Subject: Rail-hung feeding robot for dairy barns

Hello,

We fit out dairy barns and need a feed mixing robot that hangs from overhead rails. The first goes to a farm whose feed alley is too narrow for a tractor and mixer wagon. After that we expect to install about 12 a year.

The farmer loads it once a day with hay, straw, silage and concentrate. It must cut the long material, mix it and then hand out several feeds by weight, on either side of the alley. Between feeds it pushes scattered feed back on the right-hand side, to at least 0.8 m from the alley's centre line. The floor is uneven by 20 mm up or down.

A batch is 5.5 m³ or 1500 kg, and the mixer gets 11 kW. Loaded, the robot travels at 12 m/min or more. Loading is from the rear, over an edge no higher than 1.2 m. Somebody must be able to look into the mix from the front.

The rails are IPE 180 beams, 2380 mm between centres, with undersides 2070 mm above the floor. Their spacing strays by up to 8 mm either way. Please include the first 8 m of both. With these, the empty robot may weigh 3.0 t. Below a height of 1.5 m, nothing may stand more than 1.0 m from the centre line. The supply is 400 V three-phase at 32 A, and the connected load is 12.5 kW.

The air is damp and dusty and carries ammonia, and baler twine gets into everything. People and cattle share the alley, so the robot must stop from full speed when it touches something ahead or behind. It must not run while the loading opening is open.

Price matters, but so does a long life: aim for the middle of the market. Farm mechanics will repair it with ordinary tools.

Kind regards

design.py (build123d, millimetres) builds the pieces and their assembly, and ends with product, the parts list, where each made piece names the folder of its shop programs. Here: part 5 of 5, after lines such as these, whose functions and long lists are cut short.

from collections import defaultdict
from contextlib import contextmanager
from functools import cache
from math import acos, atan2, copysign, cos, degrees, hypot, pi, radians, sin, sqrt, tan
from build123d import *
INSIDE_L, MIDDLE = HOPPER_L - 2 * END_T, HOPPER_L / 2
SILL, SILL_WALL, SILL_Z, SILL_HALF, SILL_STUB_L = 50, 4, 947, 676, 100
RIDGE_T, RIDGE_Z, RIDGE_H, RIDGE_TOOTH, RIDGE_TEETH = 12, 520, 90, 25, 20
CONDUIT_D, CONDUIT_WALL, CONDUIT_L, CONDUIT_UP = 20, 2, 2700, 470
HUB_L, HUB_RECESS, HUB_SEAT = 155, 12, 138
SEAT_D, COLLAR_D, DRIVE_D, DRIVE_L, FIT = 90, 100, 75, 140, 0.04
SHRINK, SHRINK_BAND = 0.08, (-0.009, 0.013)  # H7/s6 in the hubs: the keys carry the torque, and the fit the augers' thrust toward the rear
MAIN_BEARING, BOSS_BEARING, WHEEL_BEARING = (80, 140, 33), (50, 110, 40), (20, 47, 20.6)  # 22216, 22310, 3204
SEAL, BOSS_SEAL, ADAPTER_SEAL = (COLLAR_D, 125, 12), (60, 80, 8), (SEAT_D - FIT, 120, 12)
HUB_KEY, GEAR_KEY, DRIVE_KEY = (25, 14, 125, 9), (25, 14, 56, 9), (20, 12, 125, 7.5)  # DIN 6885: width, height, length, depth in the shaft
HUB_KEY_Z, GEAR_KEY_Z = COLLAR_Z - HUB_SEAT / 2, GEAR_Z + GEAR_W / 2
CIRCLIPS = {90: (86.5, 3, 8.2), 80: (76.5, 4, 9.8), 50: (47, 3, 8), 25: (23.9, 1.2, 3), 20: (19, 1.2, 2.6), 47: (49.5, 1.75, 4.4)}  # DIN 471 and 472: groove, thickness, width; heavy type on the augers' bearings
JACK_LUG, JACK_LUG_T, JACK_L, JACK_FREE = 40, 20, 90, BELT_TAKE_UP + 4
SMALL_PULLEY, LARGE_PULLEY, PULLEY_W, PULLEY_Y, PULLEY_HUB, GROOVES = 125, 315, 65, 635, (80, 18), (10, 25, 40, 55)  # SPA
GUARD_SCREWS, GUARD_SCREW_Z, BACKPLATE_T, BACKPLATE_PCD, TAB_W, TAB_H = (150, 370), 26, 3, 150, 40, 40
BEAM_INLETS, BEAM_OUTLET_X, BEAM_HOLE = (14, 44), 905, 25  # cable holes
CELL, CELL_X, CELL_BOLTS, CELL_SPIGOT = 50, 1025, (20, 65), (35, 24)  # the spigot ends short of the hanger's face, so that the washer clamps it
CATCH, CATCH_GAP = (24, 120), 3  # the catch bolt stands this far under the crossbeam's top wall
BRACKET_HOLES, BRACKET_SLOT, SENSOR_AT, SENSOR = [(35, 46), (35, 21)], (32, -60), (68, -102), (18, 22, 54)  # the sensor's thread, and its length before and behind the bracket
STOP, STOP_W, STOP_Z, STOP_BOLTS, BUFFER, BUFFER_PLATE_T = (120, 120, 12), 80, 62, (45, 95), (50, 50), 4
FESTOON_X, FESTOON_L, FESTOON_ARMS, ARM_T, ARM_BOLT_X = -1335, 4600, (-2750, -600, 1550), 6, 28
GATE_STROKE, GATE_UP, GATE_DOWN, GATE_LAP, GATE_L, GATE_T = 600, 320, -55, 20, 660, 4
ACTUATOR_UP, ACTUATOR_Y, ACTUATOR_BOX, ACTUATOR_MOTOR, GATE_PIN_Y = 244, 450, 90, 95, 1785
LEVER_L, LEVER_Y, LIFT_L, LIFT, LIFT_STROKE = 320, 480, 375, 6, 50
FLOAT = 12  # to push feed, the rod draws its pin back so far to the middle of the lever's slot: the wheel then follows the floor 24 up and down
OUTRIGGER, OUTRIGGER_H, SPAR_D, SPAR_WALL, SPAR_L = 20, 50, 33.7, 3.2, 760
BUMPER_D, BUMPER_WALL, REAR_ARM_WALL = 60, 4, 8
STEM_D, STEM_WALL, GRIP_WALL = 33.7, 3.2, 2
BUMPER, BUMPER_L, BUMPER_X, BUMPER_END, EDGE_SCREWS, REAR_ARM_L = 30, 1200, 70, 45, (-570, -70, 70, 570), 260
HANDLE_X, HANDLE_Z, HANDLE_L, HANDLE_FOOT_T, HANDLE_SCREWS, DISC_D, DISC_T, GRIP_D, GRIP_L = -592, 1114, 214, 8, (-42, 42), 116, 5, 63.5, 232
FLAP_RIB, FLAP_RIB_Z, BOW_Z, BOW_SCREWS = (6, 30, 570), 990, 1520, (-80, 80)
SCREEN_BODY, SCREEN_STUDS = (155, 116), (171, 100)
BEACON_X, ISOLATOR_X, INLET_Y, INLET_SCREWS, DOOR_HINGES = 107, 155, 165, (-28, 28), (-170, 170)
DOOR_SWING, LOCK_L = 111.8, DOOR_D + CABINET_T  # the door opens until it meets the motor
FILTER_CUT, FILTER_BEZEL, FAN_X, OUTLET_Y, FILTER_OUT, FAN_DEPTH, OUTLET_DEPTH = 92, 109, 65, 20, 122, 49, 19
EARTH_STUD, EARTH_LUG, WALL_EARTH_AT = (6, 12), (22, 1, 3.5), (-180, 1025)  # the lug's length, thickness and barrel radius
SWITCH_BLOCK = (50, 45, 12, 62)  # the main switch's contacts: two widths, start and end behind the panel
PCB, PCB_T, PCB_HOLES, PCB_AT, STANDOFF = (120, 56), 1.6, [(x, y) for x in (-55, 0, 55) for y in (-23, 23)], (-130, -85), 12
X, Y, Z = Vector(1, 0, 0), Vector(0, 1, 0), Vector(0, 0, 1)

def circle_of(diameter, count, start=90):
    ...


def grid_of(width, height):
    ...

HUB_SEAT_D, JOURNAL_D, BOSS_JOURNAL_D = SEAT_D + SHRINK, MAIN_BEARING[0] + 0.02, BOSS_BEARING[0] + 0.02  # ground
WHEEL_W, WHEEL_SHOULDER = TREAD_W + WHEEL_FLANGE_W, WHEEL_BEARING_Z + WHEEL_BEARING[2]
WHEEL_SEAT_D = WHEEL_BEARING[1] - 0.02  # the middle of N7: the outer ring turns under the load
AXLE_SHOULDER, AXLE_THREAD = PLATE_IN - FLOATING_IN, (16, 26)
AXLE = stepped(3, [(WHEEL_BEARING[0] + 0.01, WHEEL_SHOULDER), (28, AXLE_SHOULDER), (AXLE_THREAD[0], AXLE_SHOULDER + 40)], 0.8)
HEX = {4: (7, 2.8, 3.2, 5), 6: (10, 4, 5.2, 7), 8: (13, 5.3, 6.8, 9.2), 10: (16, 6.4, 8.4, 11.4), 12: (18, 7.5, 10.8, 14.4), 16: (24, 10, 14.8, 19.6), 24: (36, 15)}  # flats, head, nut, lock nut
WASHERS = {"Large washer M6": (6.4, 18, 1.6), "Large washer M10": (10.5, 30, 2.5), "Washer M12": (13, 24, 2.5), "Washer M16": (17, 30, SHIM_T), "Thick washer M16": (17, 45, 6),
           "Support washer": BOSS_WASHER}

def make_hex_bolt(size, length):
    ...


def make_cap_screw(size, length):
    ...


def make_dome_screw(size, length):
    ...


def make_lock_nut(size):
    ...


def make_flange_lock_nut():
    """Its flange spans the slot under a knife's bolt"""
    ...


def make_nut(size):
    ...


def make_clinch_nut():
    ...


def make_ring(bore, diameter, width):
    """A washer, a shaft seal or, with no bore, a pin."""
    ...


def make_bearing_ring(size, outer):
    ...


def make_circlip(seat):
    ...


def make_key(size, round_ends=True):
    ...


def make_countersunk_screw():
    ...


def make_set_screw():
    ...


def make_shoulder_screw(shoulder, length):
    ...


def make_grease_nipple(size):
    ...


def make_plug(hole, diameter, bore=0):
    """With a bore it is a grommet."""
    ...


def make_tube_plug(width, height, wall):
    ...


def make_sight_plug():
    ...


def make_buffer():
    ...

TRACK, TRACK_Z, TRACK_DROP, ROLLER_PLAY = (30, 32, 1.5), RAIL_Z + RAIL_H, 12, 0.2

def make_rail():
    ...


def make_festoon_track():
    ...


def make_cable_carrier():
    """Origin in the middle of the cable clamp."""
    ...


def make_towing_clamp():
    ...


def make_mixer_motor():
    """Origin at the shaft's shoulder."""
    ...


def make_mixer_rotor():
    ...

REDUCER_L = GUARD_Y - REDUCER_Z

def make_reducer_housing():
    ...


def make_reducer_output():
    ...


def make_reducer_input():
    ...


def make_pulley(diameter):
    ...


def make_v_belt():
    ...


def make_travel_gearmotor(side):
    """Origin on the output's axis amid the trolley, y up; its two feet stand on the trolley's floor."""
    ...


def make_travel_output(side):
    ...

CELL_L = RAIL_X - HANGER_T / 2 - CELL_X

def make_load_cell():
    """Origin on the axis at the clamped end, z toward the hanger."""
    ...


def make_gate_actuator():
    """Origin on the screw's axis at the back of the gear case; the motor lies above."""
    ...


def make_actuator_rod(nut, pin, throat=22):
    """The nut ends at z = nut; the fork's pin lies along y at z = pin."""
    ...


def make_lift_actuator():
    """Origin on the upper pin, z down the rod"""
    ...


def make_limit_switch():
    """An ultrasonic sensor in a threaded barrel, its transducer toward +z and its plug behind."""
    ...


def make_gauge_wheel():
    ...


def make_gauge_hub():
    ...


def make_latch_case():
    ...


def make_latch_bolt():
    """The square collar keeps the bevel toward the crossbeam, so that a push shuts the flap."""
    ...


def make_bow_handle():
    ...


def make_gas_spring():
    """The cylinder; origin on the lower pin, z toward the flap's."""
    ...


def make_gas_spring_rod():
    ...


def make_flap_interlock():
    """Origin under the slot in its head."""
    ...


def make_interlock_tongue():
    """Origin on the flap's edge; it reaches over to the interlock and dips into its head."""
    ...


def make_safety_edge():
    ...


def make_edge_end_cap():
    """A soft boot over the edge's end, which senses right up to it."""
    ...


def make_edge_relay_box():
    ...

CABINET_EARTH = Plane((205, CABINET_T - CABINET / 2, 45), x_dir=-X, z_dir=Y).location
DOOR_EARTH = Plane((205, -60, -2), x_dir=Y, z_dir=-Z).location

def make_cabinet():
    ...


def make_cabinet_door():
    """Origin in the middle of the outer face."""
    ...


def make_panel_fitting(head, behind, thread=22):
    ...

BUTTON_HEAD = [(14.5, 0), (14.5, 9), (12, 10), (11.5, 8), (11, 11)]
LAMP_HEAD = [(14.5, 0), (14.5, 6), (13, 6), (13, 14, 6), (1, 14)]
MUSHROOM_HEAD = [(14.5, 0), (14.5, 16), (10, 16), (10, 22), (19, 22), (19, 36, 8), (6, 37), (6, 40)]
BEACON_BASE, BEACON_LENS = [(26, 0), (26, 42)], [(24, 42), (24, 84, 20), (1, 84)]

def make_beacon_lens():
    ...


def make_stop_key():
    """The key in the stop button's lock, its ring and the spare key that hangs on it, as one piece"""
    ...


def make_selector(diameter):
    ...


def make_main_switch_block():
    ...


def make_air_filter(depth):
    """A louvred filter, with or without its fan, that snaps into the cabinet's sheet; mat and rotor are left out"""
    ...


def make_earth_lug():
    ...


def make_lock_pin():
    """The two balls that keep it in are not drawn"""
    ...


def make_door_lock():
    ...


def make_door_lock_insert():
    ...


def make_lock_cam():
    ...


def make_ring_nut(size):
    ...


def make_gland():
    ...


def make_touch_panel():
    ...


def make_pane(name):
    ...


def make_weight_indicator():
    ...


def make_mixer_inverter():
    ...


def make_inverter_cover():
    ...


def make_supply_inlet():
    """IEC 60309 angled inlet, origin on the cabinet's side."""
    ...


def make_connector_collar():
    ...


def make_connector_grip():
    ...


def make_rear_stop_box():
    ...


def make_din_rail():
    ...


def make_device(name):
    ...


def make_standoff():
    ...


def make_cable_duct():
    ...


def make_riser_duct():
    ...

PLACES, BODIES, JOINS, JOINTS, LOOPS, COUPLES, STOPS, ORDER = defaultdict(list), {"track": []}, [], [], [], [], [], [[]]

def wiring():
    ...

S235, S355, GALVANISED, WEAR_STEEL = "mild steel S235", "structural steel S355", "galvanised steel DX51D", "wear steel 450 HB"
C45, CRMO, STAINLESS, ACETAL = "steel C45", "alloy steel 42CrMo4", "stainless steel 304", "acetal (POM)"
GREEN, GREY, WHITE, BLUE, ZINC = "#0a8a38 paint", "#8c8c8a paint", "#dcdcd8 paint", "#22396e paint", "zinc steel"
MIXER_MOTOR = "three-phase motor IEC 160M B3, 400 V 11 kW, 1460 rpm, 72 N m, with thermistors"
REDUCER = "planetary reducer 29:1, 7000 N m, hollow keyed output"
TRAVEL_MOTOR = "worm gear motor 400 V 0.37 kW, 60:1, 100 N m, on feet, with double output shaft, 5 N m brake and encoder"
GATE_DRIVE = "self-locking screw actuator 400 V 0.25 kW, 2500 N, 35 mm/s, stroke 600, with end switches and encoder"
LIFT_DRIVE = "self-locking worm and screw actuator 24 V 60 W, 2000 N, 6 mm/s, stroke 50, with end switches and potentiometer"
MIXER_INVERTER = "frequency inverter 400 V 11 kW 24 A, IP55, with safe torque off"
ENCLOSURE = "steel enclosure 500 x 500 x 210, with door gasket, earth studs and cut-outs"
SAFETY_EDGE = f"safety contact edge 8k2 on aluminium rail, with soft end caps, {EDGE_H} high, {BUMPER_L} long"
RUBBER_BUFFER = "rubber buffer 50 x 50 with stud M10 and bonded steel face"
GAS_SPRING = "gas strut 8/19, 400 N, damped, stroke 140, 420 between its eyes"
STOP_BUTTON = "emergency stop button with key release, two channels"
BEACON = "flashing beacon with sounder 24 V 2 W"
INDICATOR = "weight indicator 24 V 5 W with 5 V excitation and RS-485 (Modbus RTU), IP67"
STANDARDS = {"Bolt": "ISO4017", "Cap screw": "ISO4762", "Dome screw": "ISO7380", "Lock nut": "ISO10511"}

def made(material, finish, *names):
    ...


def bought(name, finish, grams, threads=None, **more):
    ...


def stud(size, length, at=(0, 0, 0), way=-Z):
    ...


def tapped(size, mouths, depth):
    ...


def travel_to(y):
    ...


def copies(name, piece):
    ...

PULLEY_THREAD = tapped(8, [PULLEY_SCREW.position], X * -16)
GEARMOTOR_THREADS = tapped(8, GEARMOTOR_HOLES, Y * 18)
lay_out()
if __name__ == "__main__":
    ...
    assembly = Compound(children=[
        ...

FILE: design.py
        *copies("Bolt M10x60, thread lock", make_hex_bolt(10, 60)),  # Bolt M10x60, thread lock
        *copies("Bolt M12x25, thread lock", make_hex_bolt(12, 25)),  # Bolt M12x25, thread lock
        *copies("Bolt M12x30, thread lock", make_hex_bolt(12, 30)),  # Bolt M12x30, thread lock
        *copies("Bolt M12x45", make_hex_bolt(12, 45)),  # Bolt M12x45
        *copies("Bolt M12x50", make_hex_bolt(12, 50)),  # Bolt M12x50
        *copies("Bolt M12x100, thread lock", make_hex_bolt(12, 100)),  # Bolt M12x100, thread lock
        *copies("Bolt M16x35, thread lock", make_hex_bolt(16, 35)),  # Bolt M16x35, thread lock
        *copies("Bolt M16x40", make_hex_bolt(16, 40)),  # Bolt M16x40
        *copies("Bolt M8x25", make_hex_bolt(8, 25)),  # Bolt M8x25
        *copies("Cap screw M3x6", make_cap_screw(3, 6)),  # Cap screw M3x6
        *copies("Cap screw M6x40", make_cap_screw(6, 40)),  # Cap screw M6x40
        *copies("Cap screw M6x70, thread lock", make_cap_screw(6, 70)),  # Cap screw M6x70, thread lock
        *copies("Cap screw M8x25, thread lock", make_cap_screw(8, 25)),  # Cap screw M8x25, thread lock
        *copies("Cap screw M8x100, thread lock", make_cap_screw(8, 100)),  # Cap screw M8x100, thread lock
        *copies("Cap screw M12x80, thread lock", make_cap_screw(12, 80)),  # Cap screw M12x80, thread lock
        *copies("Cap screw M16x50, thread lock", make_cap_screw(16, 50)),  # Cap screw M16x50, thread lock
        *copies("Dome screw M6x10, nylon patch", make_dome_screw(6, 10)),  # Dome screw M6x10, nylon patch
        *copies("Dome screw M6x12, nylon patch", make_dome_screw(6, 12)),  # Dome screw M6x12, nylon patch
        *copies("Dome screw M6x16", make_dome_screw(6, 16)),  # Dome screw M6x16
        *copies("Dome screw M6x20, nylon patch", make_dome_screw(6, 20)),  # Dome screw M6x20, nylon patch
        *copies("Dome screw M8x30", make_dome_screw(8, 30)),  # Dome screw M8x30
        *copies("Dome screw M10x30", make_dome_screw(10, 30)),  # Dome screw M10x30
        *copies("Dome screw M10x40", make_dome_screw(10, 40)),  # Dome screw M10x40
        *copies("Lock nut M4", make_lock_nut(4)),  # Lock nut M4
        *copies("Lock nut M6", make_lock_nut(6)),  # Lock nut M6
        *copies("Lock nut M8", make_lock_nut(8)),  # Lock nut M8
        *copies("Lock nut M10", make_lock_nut(10)),  # Lock nut M10
        *copies("Lock nut M12", make_lock_nut(12)),  # Lock nut M12
        *copies("Lock nut M16", make_lock_nut(16)),  # Lock nut M16
        *copies("Flange lock nut M10", make_flange_lock_nut()),  # Flange lock nut M10
        *copies("Circlip 20", make_circlip(20)),  # Circlip 20
        *copies("Circlip 25", make_circlip(25)),  # Circlip 25
        *copies("Circlip 50", make_circlip(50)),  # Circlip 50
        *copies("Circlip 80", make_circlip(80)),  # Circlip 80
        *copies("Circlip 90", make_circlip(90)),  # Circlip 90
        *copies("Jack screw", make_hex_bolt(12, JACK_L)),  # Jack screw
        *copies("Set screw M8x16", make_set_screw()),  # Set screw M8x16
        *copies("Countersunk screw M10x55, thread lock", make_countersunk_screw()),  # Countersunk screw M10x55, thread lock
        *copies("Catch bolt, thread lock", make_hex_bolt(*CATCH)),  # Catch bolt, thread lock
        *copies("Nut M12", make_nut(12)),  # Nut M12
        *copies("Clinch nut M6", make_clinch_nut()),  # Clinch nut M6
        *copies("Washer M12", make_ring(*WASHERS["Washer M12"])),  # Washer M12
        *copies("Washer M16", make_ring(*WASHERS["Washer M16"])),  # Washer M16
        *copies("Handle pin", make_lock_pin()),  # Handle pin
        *copies("Thick washer M16", make_ring(*WASHERS["Thick washer M16"])),  # Thick washer M16
        *copies("Support washer", make_ring(*WASHERS["Support washer"])),  # Support washer
        *copies("Large washer M6", make_ring(*WASHERS["Large washer M6"])),  # Large washer M6
        *copies("Dowel 10x28", make_ring(0, 10, 28)),  # Dowel 10x28
        *copies("Door hinge pin", make_ring(0, 6, 40)),  # Door hinge pin
        *copies("Large washer M10", make_ring(*WASHERS["Large washer M10"])),  # Large washer M10
        *copies("Shoulder screw, thread lock", make_shoulder_screw(16, 10)),  # Shoulder screw, thread lock
        *copies("Stay screw, thread lock", make_shoulder_screw(10, 12)),  # Stay screw, thread lock
        *copies("Bore circlip 47", make_circlip(47)),  # Bore circlip 47
        *copies("Hub key", make_key(HUB_KEY)),  # Hub key
        *copies("Gear key", make_key(GEAR_KEY, False)),  # Gear key
        *copies("Drive key", make_key(DRIVE_KEY)),  # Drive key
        *copies("Auger bearing outer ring", make_bearing_ring(MAIN_BEARING, True)),  # Auger bearing outer ring
        *copies("Auger bearing inner ring", make_bearing_ring(MAIN_BEARING, False)),  # Auger bearing inner ring
        *copies("Boss bearing outer ring", make_bearing_ring(BOSS_BEARING, True)),  # Boss bearing outer ring
        *copies("Boss bearing inner ring", make_bearing_ring(BOSS_BEARING, False)),  # Boss bearing inner ring
        *copies("Wheel bearing outer ring", make_bearing_ring(WHEEL_BEARING, True)),  # Wheel bearing outer ring
        *copies("Wheel bearing inner ring", make_bearing_ring(WHEEL_BEARING, False)),  # Wheel bearing inner ring
        *copies("Shaft seal", make_ring(*SEAL)),  # Shaft seal
        *copies("Boss seal", make_ring(*BOSS_SEAL)),  # Boss seal
        *copies("Adapter seal", make_ring(*ADAPTER_SEAL)),  # Adapter seal
        *copies("Grease nipple M8", make_grease_nipple(8)),  # Grease nipple M8
        *copies("Grease nipple", make_grease_nipple(6)),  # Grease nipple
        *copies("Cap plug", make_plug(40, 48)),  # Cap plug
        *copies("Spar plug", make_plug(SPAR_D - 2 * SPAR_WALL, SPAR_D - 1)),  # Spar plug
        *copies("Tube cap", make_plug(GRIP_D - 2 * GRIP_WALL, GRIP_D)),  # Tube cap
        *copies("Grommet", make_plug(BEAM_HOLE, 29, 23)),  # Grommet
        *copies("Conduit bush", make_plug(CONDUIT_D - 2 * CONDUIT_WALL, CONDUIT_D - 1, 13.5)),  # Conduit bush
        *copies("Tube plug 50x50", make_tube_plug(SILL, SILL, SILL_WALL)),  # Tube plug 50x50
        *copies("Tube plug 60x30", make_tube_plug(BUMPER_D, BUMPER, BUMPER_WALL)),  # Tube plug 60x30
        *copies("Sight plug", make_sight_plug()),  # Sight plug
        *copies("Buffer", make_buffer()),  # Buffer
        *copies("Buffer plate", make_ring(0, BUFFER[0], BUFFER_PLATE_T)),  # Buffer plate
        *copies("Rail", make_rail()),  # Rail
        *copies("Festoon track", make_festoon_track()),  # Festoon track
        *copies("Cable carrier", make_cable_carrier()),  # Cable carrier
        *copies("Festoon end clamp", make_cable_carrier()),  # Festoon end clamp
        *copies("Towing clamp", make_towing_clamp()),  # Towing clamp
        *copies("Mixer motor", make_mixer_motor()),  # Mixer motor
        *copies("Mixer motor rotor", make_mixer_rotor()),  # Mixer motor rotor
        *copies("Reducer housing", make_reducer_housing()),  # Reducer housing
        *copies("Reducer output", make_reducer_output()),  # Reducer output
        *copies("Reducer input", make_reducer_input()),  # Reducer input
        *copies("Motor pulley", make_pulley(SMALL_PULLEY)),  # Motor pulley
        *copies("Reducer pulley", make_pulley(LARGE_PULLEY)),  # Reducer pulley
        *copies("V belt", make_v_belt()),  # V belt
        *copies("Right travel gearmotor", make_travel_gearmotor(1)),  # Right travel gearmotor
        *copies("Left travel gearmotor", make_travel_gearmotor(-1)),  # Left travel gearmotor
        *copies("Right travel output", make_travel_output(1)),  # Right travel output
        *copies("Left travel output", make_travel_output(-1)),  # Left travel output

        *copies("Load cell", make_load_cell()),  # Load cell
        *copies("Limit switch", make_limit_switch()),  # Limit switch
        *copies("Gate actuator", make_gate_actuator()),  # Gate actuator
        *copies("Gate actuator rod", make_actuator_rod(GATE_STROKE + 90, GATE_PIN_Y - ACTUATOR_Y)),  # Gate actuator rod
        *copies("Lift actuator", make_lift_actuator()),  # Lift actuator
        *copies("Lift actuator rod", make_actuator_rod(195 + FLOAT, LIFT_L, 48)),  # Lift actuator rod
        *copies("Gauge wheel", make_gauge_wheel()),  # Gauge wheel
        *copies("Gauge wheel hub", make_gauge_hub()),  # Gauge wheel hub
        *copies("Latch case", make_latch_case()),  # Latch case
        *copies("Latch bolt", make_latch_bolt()),  # Latch bolt
        *copies("Flap handle", make_bow_handle()),  # Flap handle
        *copies("Gas spring", make_gas_spring()),  # Gas spring
        *copies("Gas spring rod", make_gas_spring_rod()),  # Gas spring rod
        *copies("Flap interlock", make_flap_interlock()),  # Flap interlock
        *copies("Interlock tongue", make_interlock_tongue()),  # Interlock tongue
        *copies("Safety edge", make_safety_edge()),  # Safety edge
        *copies("Edge end cap", make_edge_end_cap()),  # Edge end cap
        *copies("Edge relay box", make_edge_relay_box()),  # Edge relay box
        *copies("Cabinet", make_cabinet()),  # Cabinet
        *copies("Cabinet door", make_cabinet_door()),  # Cabinet door
        *copies("Door lock", make_door_lock()),  # Door lock
        *copies("Door lock insert", make_door_lock_insert()),  # Door lock insert
        *copies("Filter fan", make_air_filter(FAN_DEPTH)),  # Filter fan
        *copies("Outlet filter", make_air_filter(OUTLET_DEPTH)),  # Outlet filter
        *copies("Earth lug", make_earth_lug()),  # Earth lug
        *copies("Main switch block", make_main_switch_block()),  # Main switch block
        *copies("Lock cam", make_lock_cam()),  # Lock cam
        *copies("Ring nut M18", make_ring_nut(18)),  # Ring nut M18
        *copies("Ring nut M22", make_ring_nut(22)),  # Ring nut M22
        *copies("Ring nut M25", make_ring_nut(25)),  # Ring nut M25
        *copies("Cable gland", make_gland()),  # Cable gland
        *copies("Touch panel", make_touch_panel()),  # Touch panel
        *copies("Touch glass", make_pane("Touch glass")),  # Touch glass
        *copies("Push button", make_panel_fitting(BUTTON_HEAD, 40)),  # Push button
        *copies("Start button", make_panel_fitting(BUTTON_HEAD, 40)),  # Start button
        *copies("Red lamp", make_panel_fitting(LAMP_HEAD, 40)),  # Red lamp
        *copies("Mode switch", make_selector(29)),  # Mode switch
        *copies("Main switch", make_selector(56)),  # Main switch
        *copies("Emergency stop button", make_panel_fitting(MUSHROOM_HEAD, 40)),  # Emergency stop button
        *copies("Stop key", make_stop_key()),  # Stop key
        *copies("Stop label", make_ring(22.5, 46, 1)),  # Stop label
        *copies("Rear stop button", make_rear_stop_box()),  # Rear stop button
        *copies("Beacon", make_panel_fitting(BEACON_BASE, 20)),  # Beacon
        *copies("Beacon lens", make_beacon_lens()),  # Beacon lens
        *copies("Supply inlet", make_supply_inlet()),  # Supply inlet
        *copies("Connector collar", make_connector_collar()),  # Connector collar
        *copies("Connector grip", make_connector_grip()),  # Connector grip
        *copies("Mixer inverter", make_mixer_inverter()),  # Mixer inverter
        *copies("Inverter cover", make_inverter_cover()),  # Inverter cover
        *copies("Inverter display", make_pane("Inverter display")),  # Inverter display
        *copies("Weight indicator", make_weight_indicator()),  # Weight indicator
        *copies("Indicator window", make_pane("Indicator window")),  # Indicator window
        *copies("Cable duct", make_cable_duct()),  # Cable duct
        *copies("Riser duct", make_riser_duct()),  # Riser duct
        *copies("DIN rail", make_din_rail()),  # DIN rail
        *copies("Standoff", make_standoff()),  # Standoff
        *copies("Main breaker", make_device("Main breaker")),  # Main breaker
        *copies("Branch breaker", make_device("Branch breaker")),  # Branch breaker
        *copies("Safety contactor", make_device("Safety contactor")),  # Safety contactor
        *copies("Safety relay", make_device("Safety relay")),  # Safety relay
        *copies("Power supply", make_device("Power supply")),  # Power supply
        *copies("Controller", make_device("Controller")),  # Controller
        *copies("Router", make_device("Router")),  # Router
        *copies("Travel inverter", make_device("Travel inverter")),  # Travel inverter
        *copies("Reversing starter", make_device("Reversing starter")),  # Reversing starter
        *copies("Rear edge relay", make_device("Rear edge relay")),  # Rear edge relay
        *copies("Lift driver", make_device("Lift driver")),  # Lift driver
        *copies("Terminal strip", make_device("Terminal strip")),  # Terminal strip
    ])

    product = {
        "name": "Rail-hung livestock feed mixing robot",
        "yearly": 12,
        "pieces": {
            **made(S355, GREEN, "Front wall", "Rear wall", "Right side wall", "Left side wall", "Trough plate", "Keel", "Rear sill", "Front sill", "Conduit",
                   "Case bar", "Board lug", "Flap hinge lug", "Actuator seat", "Lift lug", "Pivot bracket", "Case eye", "Case plate", "Bearing boss",
                   "Long rib", "Short rib", "Motor cheek", "Jack lug", "Boss cap", "Reducer adapter", "Seal carrier", "Rear bearing housing",
                   "Rear bearing cover", "Edge rib", "Stay lug"),
            **made(S235, GREEN, "Motor tray", "Guard backplate", "Inverter roof", "Gate", "Gate lug"),
            **made(WEAR_STEEL, GREEN, "Counter knife"),
            **made(S355, GREY, "Auger tube", "Auger hub", "Centre plate"),
            **made(S235, GREY, "Right hand flight", "Left hand flight"),
            **made(S235, WHITE, "Loading flap", "Flap hinge arm", "Flap rib"),
            "Flap stay lug": {"folder": "stay_lug", "material": S355, "finish": WHITE},
            **made(S355, ZINC, "Crossbeam", "Right strut", "Left strut", "Cell saddle", "Clamp plate", "Hanger", "Trolley floor", "Outer trolley plate",
                   "Inner trolley plate", "Drop stop", "Tie rod", "Pivot tube", "Pusher lever", "Arm cheek", "Pusher arm", "Plough ridge", "Wheel outrigger",
                   "Chain eye", "Step plate", "Step post", "Step arm", "End stop", "Front wing", "Rear wing", "Bumper bar", "Rear bumper arm", "Handle spigot",
                   "Wing spar", "Front bumper arm"),
            **made(S235, ZINC, "Switch flag", "Festoon arm", "Tow arm", "Gate guide", "Chute cheek", "Chute floor", "Step tread", "Step rim", "Step hanger",
                   "Sensor bracket", "Handle foot", "Handle stem", "Handle disc", "Handle grip"),
            **made(GALVANISED, ZINC, "Mounting panel", "Right gear cover", "Left gear cover"),
            **made(CRMO, "steel", "Drive shaft", "Driven shaft", "Rear stub shaft", "Wheel axle"),
            **made(C45, "steel", "Transfer gear"),
            **made(CRMO, "blackened steel", "Knife"),
            **made(C45, "blackened steel", "Plain wheel", "Geared wheel", "Travel gear"),
            **made(STAINLESS, "stainless steel", "Pivot pin"),
            **made(ACETAL, "white plastic", "Guide strip", "Pivot bush"),
            **made("ABS", "white plastic", "Belt guard"),
            **made("plywood", "spruce", "Side board", "Front board"),
            **made("PVC", "#c9dde4 plastic", "Window pane"),
            **made("rubber EPDM", "black rubber", "Plough skirt", "Rear skirt"),
            **made("ABS", "#d4c94e plastic", "Legend plate"),
            **made("FR4", "green plastic", "Summing board"),
            **{name: {"bought": name.replace(kind, norm).split(",")[0]} for kind, norm in STANDARDS.items() for name in PLACES if name.startswith(kind)},
            **{f"Circlip {seat}": bought(f"retaining clip DIN 471, {seat} x {CIRCLIPS[seat][1]}", "blackened steel", grams, material="spring steel", flexible=True)
               for seat, grams in ((20, 1.3), (25, 1.9), (50, 20), (80, 54), (90, 44))},
            "Jack screw": {"bought": f"ISO4017 M12x{JACK_L}"},
            "Set screw M8x16": {"bought": "ISO4026 M8x16"},
            "Countersunk screw M10x55, thread lock": {"bought": "ISO10642 M10x55"},
            "Catch bolt, thread lock": bought("hexagon bolt M24 x 120, class 10.9", ZINC, 480, stud(*CATCH)),
            "Flange lock nut M10": bought("nylon lock nut with flange ISO 7043, M10, class 10", ZINC, 13, tapped(10, [(0, 0, 0)], Z * HEX[10][2])),
            "Nut M12": {"bought": "ISO4032 M12"},
            "Clinch nut M6": {"bought": "CLINCH M6"},
            "Washer M12": {"bought": "ISO7089 M12"},
            "Washer M16": {"bought": "ISO7089 M16"},
            "Handle pin": bought("ball lock pin 8 x 35", "stainless steel", 45),
            "Thick washer M16": bought("thick washer DIN 6340, 17 x 45 x 6", ZINC, 62),
            "Support washer": bought("support washer DIN 988, 50 x 62 x 3", "steel", 25),
            "Large washer M6": bought("large washer ISO 7093, 6.4 x 18", ZINC, 2.8),
            "Dowel 10x28": {"bought": "ISO2338 10x28"},
            "Door hinge pin": {"bought": "ISO2338 6x40"},
            "Large washer M10": bought("large washer ISO 7093, 10.5 x 30", ZINC, 12),
            "Shoulder screw, thread lock": bought("shoulder screw ISO 7379, 16 x 10, M12", ZINC, 70, stud(12, 18)),
            "Stay screw, thread lock": bought("shoulder screw ISO 7379, 10 x 12, M8", ZINC, 22, stud(8, 13)),
            "Bore circlip 47": bought("retaining clip DIN 472, 47 x 1.75", "blackened steel", 7, material="spring steel", flexible=True),
            "Hub key": bought("parallel key DIN 6885 A 25 x 14 x 125", "steel", 329),
            "Gear key": bought("parallel key DIN 6885 B 25 x 14 x 56", "steel", 154),
            "Drive key": bought("parallel key DIN 6885 A 20 x 12 x 125", "steel", 227),
            "Auger bearing outer ring": bought("spherical roller bearing 22216 with grease groove, 80 x 140 x 33", "steel", 1400),
            "Auger bearing inner ring": bought("spherical roller bearing 22216 with grease groove, 80 x 140 x 33", "steel", 700),
            "Boss bearing outer ring": bought("spherical roller bearing 22310 with grease groove, 50 x 110 x 40", "steel", 1250),
            "Boss bearing inner ring": bought("spherical roller bearing 22310 with grease groove, 50 x 110 x 40", "steel", 600),
            "Wheel bearing outer ring": bought("double-row ball bearing 3204-2RS C3, 20 x 47 x 20.6", "steel", 110),
            "Wheel bearing inner ring": bought("double-row ball bearing 3204-2RS C3, 20 x 47 x 20.6", "steel", 50),
            "Shaft seal": bought("double-lip shaft seal DIN 3760 AS 100 x 125 x 12", "black rubber", 80, material="rubber NBR"),
            "Boss seal": bought("shaft seal DIN 3760 A 60 x 80 x 8", "black rubber", 30, material="rubber NBR"),
            "Adapter seal": bought("shaft seal DIN 3760 A 90 x 120 x 12", "black rubber", 85, material="rubber NBR"),
            "Grease nipple M8": bought("grease nipple DIN 71412 A, M8", ZINC, 6, stud(8, 8)),
            "Grease nipple": bought("grease nipple DIN 71412 A, M6", ZINC, 4, stud(6, 6)),
            "Cap plug": bought("sealing plug 40", "light grey plastic", 12, material="TPE"),
            "Spar plug": bought("tube end plug 33.7", "grey plastic", 6, material="TPE"),
            "Tube cap": bought("tube end cap 63.5", "grey plastic", 24, material="TPE"),
            "Grommet": bought("cable grommet for a 25 mm hole", "black rubber", 1.5, material="rubber EPDM"),
            "Conduit bush": bought("conduit end grommet 20", "black rubber", 1, material="rubber EPDM"),
            "Tube plug 50x50": bought("tube end plug 50 x 50", "grey plastic", 8, material="TPE"),
            "Tube plug 60x30": bought("tube end plug 60 x 30", "grey plastic", 6.5, material="TPE"),
            "Sight plug": bought("oblong blanking plug 42 x 20", "black rubber", 9, material="rubber NBR"),
            "Buffer": bought(RUBBER_BUFFER, "black rubber", 160, stud(10, 28)),
            "Buffer plate": bought(RUBBER_BUFFER, ZINC, 60),
            "Rail": bought("beam IPE 180, S355, 8 m, drilled and hot-dip galvanised", ZINC, 150400, material=S355),
            "Festoon track": bought("festoon C-track 30 x 32 with track nuts", ZINC, 5600, tapped(8, [(0, 0, -y) for y in FESTOON_ARMS], Y * -TRACK_DROP)),
            "Cable carrier": bought("festoon cable trolley for C-track 30", ZINC, 250),
            "Festoon end clamp": bought("festoon end clamp for C-track 30", ZINC, 250),
            "Towing clamp": bought("festoon towing clamp with stud M8", "black plastic", 50, stud(8, 16, Y * 25, Y)),
            "Mixer motor": bought(MIXER_MOTOR, "#d6d4c6 paint", 62000),
            "Mixer motor rotor": bought(MIXER_MOTOR, "steel", 26000),
            "Reducer housing": bought(REDUCER, GREEN, 66000, tapped(8, [(*at, REDUCER_L) for at in circle_of(BACKPLATE_PCD, 4, 45)], Z * -20)),
            "Reducer output": bought(REDUCER, "steel", 9000),
            "Reducer input": bought(REDUCER, "steel", 7000),
            "Motor pulley": bought("V-belt pulley SPA 125 x 4, bore 42 with keyway", "blackened steel", 3600, PULLEY_THREAD),
            "Reducer pulley": bought("V-belt pulley SPA 315 x 4, bore 42 with keyway", "blackened steel", 15000, PULLEY_THREAD),
            "V belt": bought("V-belt SPA 1650", "black rubber", 190, material="rubber CR"),
            "Right travel gearmotor": bought(TRAVEL_MOTOR + ", right-hand", BLUE, 12500, GEARMOTOR_THREADS),
            "Left travel gearmotor": bought(TRAVEL_MOTOR + ", left-hand", BLUE, 12500, GEARMOTOR_THREADS),
            "Right travel output": bought(TRAVEL_MOTOR + ", right-hand", "steel", 1250),
            "Left travel output": bought(TRAVEL_MOTOR + ", left-hand", "steel", 1250),
            "Load cell": bought("beam load cell 2 t, 350 ohm, IP68", "stainless steel", 2400, tapped(16, [(0, 0, CELL_L + CELL_SPIGOT[1])], Z * -35)),
            "Limit switch": bought("ultrasonic proximity sensor M18 x 1, 24 V, range 30 to 600 mm, two set points", "stainless steel", 60, stud(SENSOR[0], 40)),
            "Gate actuator": bought(GATE_DRIVE, BLUE, 10500),
            "Gate actuator rod": bought(GATE_DRIVE, "chrome", 2200),
            "Lift actuator": bought(LIFT_DRIVE, BLUE, 3400),
            "Lift actuator rod": bought(LIFT_DRIVE, "chrome", 700),
            "Gauge wheel": bought("polyamide wheel 100 x 40 with ball-bearing hub", "black plastic", 300),
            "Gauge wheel hub": bought("polyamide wheel 100 x 40 with ball-bearing hub", "steel", 120),
            "Latch case": bought("slam latch with sprung, bevelled bolt 12 mm", ZINC, 300),
            "Latch bolt": bought("slam latch with sprung, bevelled bolt 12 mm", ZINC, 180),
            "Flap handle": bought("bow handle 160, tapped M8", "black plastic", 90, tapped(8, [(x, 0, 0) for x in BOW_SCREWS], Z * 16)),
            "Gas spring": bought(GAS_SPRING, "black paint", 190),
            "Gas spring rod": bought(GAS_SPRING, "chrome", 110),
            "Flap interlock": bought("safety interlock switch with guard locking, two channels, released by 24 V 8 W, IP67", "#b3261e plastic", 450),
            "Interlock tongue": bought("cranked tongue for the safety interlock", "stainless steel", 170),
            "Safety edge": bought(SAFETY_EDGE, "#2a2a30 plastic", 2200, tapped(6, [(x, 0, 0) for x in EDGE_SCREWS], Z * 13)),
            "Edge end cap": bought(SAFETY_EDGE, "grey rubber", 35, material="rubber EPDM"),
            "Edge relay box": bought("safety edge evaluator 24 V, IP65", "#c4c3ba plastic", 300),
            "Cabinet": bought(ENCLOSURE, "#c2c4c2 paint", 8500, stud(*EARTH_STUD, CABINET_EARTH.position, Y)),
            "Cabinet door": bought("door of the " + ENCLOSURE, "#c2c4c2 paint", 4000, stud(*EARTH_STUD, DOOR_EARTH.position)),
            "Door lock": bought("quarter-turn cabinet lock", ZINC, 30, stud(22, 20)),
            "Door lock insert": bought("quarter-turn cabinet lock", ZINC, 20, tapped(6, [(0, 0, -LOCK_L)], Z * 12)),
            "Filter fan": bought("filter fan 24 V 2.4 W, 25 m3/h, IP54, for a 92 x 92 cut-out", "light grey plastic", 160, material="ABS"),
            "Outlet filter": bought("outlet vent with filter mat, IP54, for a 92 x 92 cut-out", "light grey plastic", 60, material="ABS"),
            "Earth lug": bought("earth ring terminal M6 for 6 mm2", "tin", 3),
            "Main switch block": bought("main switch 400 V 40 A, three poles, with clip for its handle", "dark grey plastic", 130),
            "Lock cam": bought("cam for quarter-turn lock", ZINC, 18),
            "Ring nut M18": bought("fixing nut M18 x 1", "stainless steel", 8, tapped(18, [(0, 0, 0)], Z * 5)),
            "Ring nut M22": bought("fixing nut M22 x 1.5", "black plastic", 3, tapped(22, [(0, 0, 0)], Z * 5)),
            "Ring nut M25": bought("gland lock nut M25 x 1.5", "light grey plastic", 3, tapped(25, [(0, 0, 0)], Z * 5)),
            "Cable gland": bought("cable gland M25 x 1.5 with multi-hole insert", "light grey plastic", 20, stud(25, 9)),
            "Touch panel": bought("colour touch panel 24 V 6 W with studs M4", "#70747a plastic", 700, [stud(4, 10, at)[0] for at in grid_of(*SCREEN_STUDS)]),
            "Touch glass": bought("colour touch panel 24 V 6 W with studs M4", "#a9cdee plastic", 25),
            "Push button": bought("push button 22 mm, 24 V", "#d8d8cc plastic", 35, stud(22, 40)),
            "Start button": bought("green push button 22 mm, 24 V", "#5f9a62 plastic", 35, stud(22, 40)),
            "Red lamp": bought("pilot lamp 22 mm, 24 V 0.5 W", "#ff4a2a plastic", 25, stud(22, 40)),
            "Mode switch": bought("selector switch 22 mm, 24 V", "black plastic", 40, stud(22, 40)),
            "Main switch": bought("padlockable rotary handle 22 mm", "#d99a14 plastic", 50, stud(22, SWITCH_BLOCK[2])),
            "Emergency stop button": bought(STOP_BUTTON, "#b3261e plastic", 80, stud(22, 40)),
            "Stop key": bought(STOP_BUTTON, "chrome", 16),
            "Stop label": bought("yellow backing ring for emergency stop", "#e2c02a plastic", 2),
            "Rear stop button": bought("emergency stop button in box, two channels, IP65", "#e2c02a plastic", 220),
            "Beacon": bought(BEACON, "black plastic", 85, stud(22, 20)),
            "Beacon lens": bought(BEACON, "#e8920c plastic", 25),
            "Supply inlet": bought("angled inlet IEC 60309, 400 V 32 A, five poles", "light grey plastic", 300, tapped(6, [(0, 0, z) for z in INLET_SCREWS], X * -14)),
            "Connector collar": bought("connector IEC 60309, 400 V 32 A, five poles", "#a8172e plastic", 170),
            "Connector grip": bought("connector IEC 60309, 400 V 32 A, five poles", "light grey plastic", 150),
            "Mixer inverter": bought(MIXER_INVERTER, "#202024 plastic", 11000),
            "Inverter cover": bought(MIXER_INVERTER, "#6f5ca8 plastic", 500),
            "Inverter display": bought(MIXER_INVERTER, "#9cb060 plastic", 5),
            "Weight indicator": bought(INDICATOR, "#a9adb0 plastic", 1200),
            "Indicator window": bought(INDICATOR, "#40101c plastic", 8),
            "Cable duct": bought("cable duct 40 x 60, 1336 long", "#85857f plastic", 560, material="PVC"),
            "Riser duct": bought("cable duct 40 x 60, 570 long", "#85857f plastic", 240, material="PVC"),
            "DIN rail": bought("mounting rail EN 60715, 35 x 7.5", ZINC, 140),
            "Standoff": bought("hexagon spacer M3 x 12, male and female", "brass", 2, stud(3, 6) + tapped(3, [(0, 0, STANDOFF)], Z * -7)),
            "Main breaker": bought("circuit breaker (fuse) 400 V C32, three poles, rail clip", "white plastic", 360),
            "Branch breaker": bought("circuit breaker (fuse) 400 V C6, three poles, rail clip", "white plastic", 340),
            "Safety contactor": bought("contactor 400 V 32 A, coil 24 V with suppressor, rail clip", "dark grey plastic", 580),
            "Safety relay": bought("two-channel safety relay 24 V, rail clip", "yellow plastic", 200),
            "Power supply": bought("power supply 400 V to 24 V 10 A, rail clip", "aluminium", 900),
            "Controller": bought("PLC 24 V 12 W, 24 inputs, 16 outputs, 4 counters, 2 analogue inputs, RS-485, rail clip", "dark grey plastic", 550),
            "Router": bought("mobile router 24 V 5 W, rail clip", "dark grey plastic", 150),
            "Travel inverter": bought("frequency inverter 400 V 1.1 kW 3.1 A with brake output, rail clip", "dark grey plastic", 1000),
            "Reversing starter": bought("reversing contactor starter 400 V 2.4 A, rail clip", "grey plastic", 220),
            "Rear edge relay": bought("safety edge evaluator 8k2, 24 V, two channels, rail clip", "yellow plastic", 180),
            "Lift driver": bought("reversing DC driver 24 V 10 A, rail clip", "grey plastic", 160),
            "Terminal strip": bought("terminal blocks 400 V 41 A with earth terminals, rail clip", "grey plastic", 700),
        },
        "bodies": BODIES,
        "joins": JOINS,
        "joints": JOINTS,
        "stops": STOPS,
        "loops": LOOPS,
        "couples": COUPLES,
        "drives": [
            {"joint": "travel", "by": ["Right travel gearmotor-1", "Right travel output-1"], "rated": 1050, "peak": 1700, "speed": 220, "brake": True},
            {"joint": "travel", "by": ["Left travel gearmotor-1", "Left travel output-1"], "rated": 1050, "peak": 1700, "speed": 220, "brake": True},  # both on one inverter
            {"joint": "right auger", "by": ["Mixer motor-1", "Mixer motor rotor-1"], "rated": 4700, "peak": 7000, "speed": 120},
            {"joint": "right gate", "by": ["Gate actuator-1", "Gate actuator rod-1"], "rated": 2500, "peak": 4000, "speed": 35, "brake": True},
            {"joint": "left gate", "by": ["Gate actuator-2", "Gate actuator rod-2"], "rated": 2500, "peak": 4000, "speed": 35, "brake": True},
            {"joint": "pusher lift", "by": ["Lift actuator-1", "Lift actuator rod-1"], "rated": 640, "peak": 900, "speed": 1, "brake": True},
        ],
        "tools": [{"on": "Counter knife-1", "at": [0, MIDDLE, RIDGE_Z + RIDGE_H - RIDGE_TOOTH], "payload_kg": 1500}],  # the feed fills the trough round this point
        # The barn's board has the 32 A fuse and the type B residual current breaker.
        # 400 V three-phase, 26 A with earth: festoon, connector, inlet, main switch, main breaker, two safety contactors in series. Behind them:
        #   mixer motor 21 A: mixer inverter 24 A, by gland 8 (power) and gland 7 (control), then the grey motor lead;
        #   travel motors 2 x 1.1 A with brakes and encoders: branch breaker, travel inverter 3.1 A and its brake output, gland 5, riser, crossbeam;
        #   gate motors 0.8 A with end switches and encoders: the same breaker, one reversing starter each, glands 2 and 6.
        # 24 V, 10 A: the other branch breaker and the power supply, ahead of the contactors. It feeds controller, router, touch panel, buttons, beacon, filter fan and
        #   the lift actuator 2.5 A with potentiometer (lift driver, gland 2), the limit switches and the flap's lock (gland 4) and the weight indicator (gland 7).
        # 5 V, 60 mA: from the weight indicator (gland 6) through the summing board to four load cells (glands 1, 3 and 4).
        #   The indicator sends the weight to the controller by RS-485, in the lead that brings its 24 V.
        # Stop circuit, two channels in series: both stop buttons, the flap's interlock (gland 4), and an evaluator for each safety edge, the front one in its box (gland 3),
        #   the rear one on the rail (gland 1). Any of them opens the safety relay, which drops the contactors and the lift driver; the brakes fall in.
        #   The interlock keeps the flap locked until the contactors have been out for 10 s, and nothing runs while its tongue is out.
        "cables": wiring(),
        "order": ORDER[0],
        "show": [
            {"move": {"right auger": 240}, "seconds": 1.2, "steady": True},
            {"move": {"right auger": 560, **travel_to(1500)}, "seconds": 1.6},  # pushes the feed up to the fence
            {"move": {"right auger": 800, "pusher lift": LIFT, "right gate": GATE_STROKE, "left gate": GATE_STROKE}, "seconds": 1.2},
            {"move": {"right auger": 1240, **travel_to(-500)}, "seconds": 2.2},  # feeds, with the plough ahead of the swath
            {"move": {"right auger": 1440, "right gate": 0, "left gate": 0, "pusher lift": 0}, "seconds": 1},
            {"move": travel_to(0), "seconds": 0.8},
        ],
        "carries": [{"on": ["Trough plate-1", "Trough plate-2"], "newtons": 14700}, {"on": ["Step tread-2"], "newtons": 1000}],
        "tolerances": {
            "Auger hub": {"features": [{"at": [0, 0, -HUB_L / 2], "d": SEAT_D, "size": "H7"}]},
            **{shaft: {"features": [{"at": [0, 0, HUB_KEY_Z], "d": HUB_SEAT_D, "size": list(SHRINK_BAND)}]} for shaft in ("Drive shaft", "Driven shaft", "Rear stub shaft")},
            **{wheel: {"features": [{"at": [0, 0, WHEEL_SHOULDER / 2], "d": WHEEL_SEAT_D, "size": "JS7"}]} for wheel in ("Plain wheel", "Geared wheel")},
        },
        "stands": False,
        "mounted": ["Rail-1", "Rail-2"],
        "spec": {"grams": 2700000, "volts": 400, "watts": 12500},
    }
    product["pieces"]["Wheel axle"]["threads"] = stud(*AXLE_THREAD, Z * AXLE[-1][1])
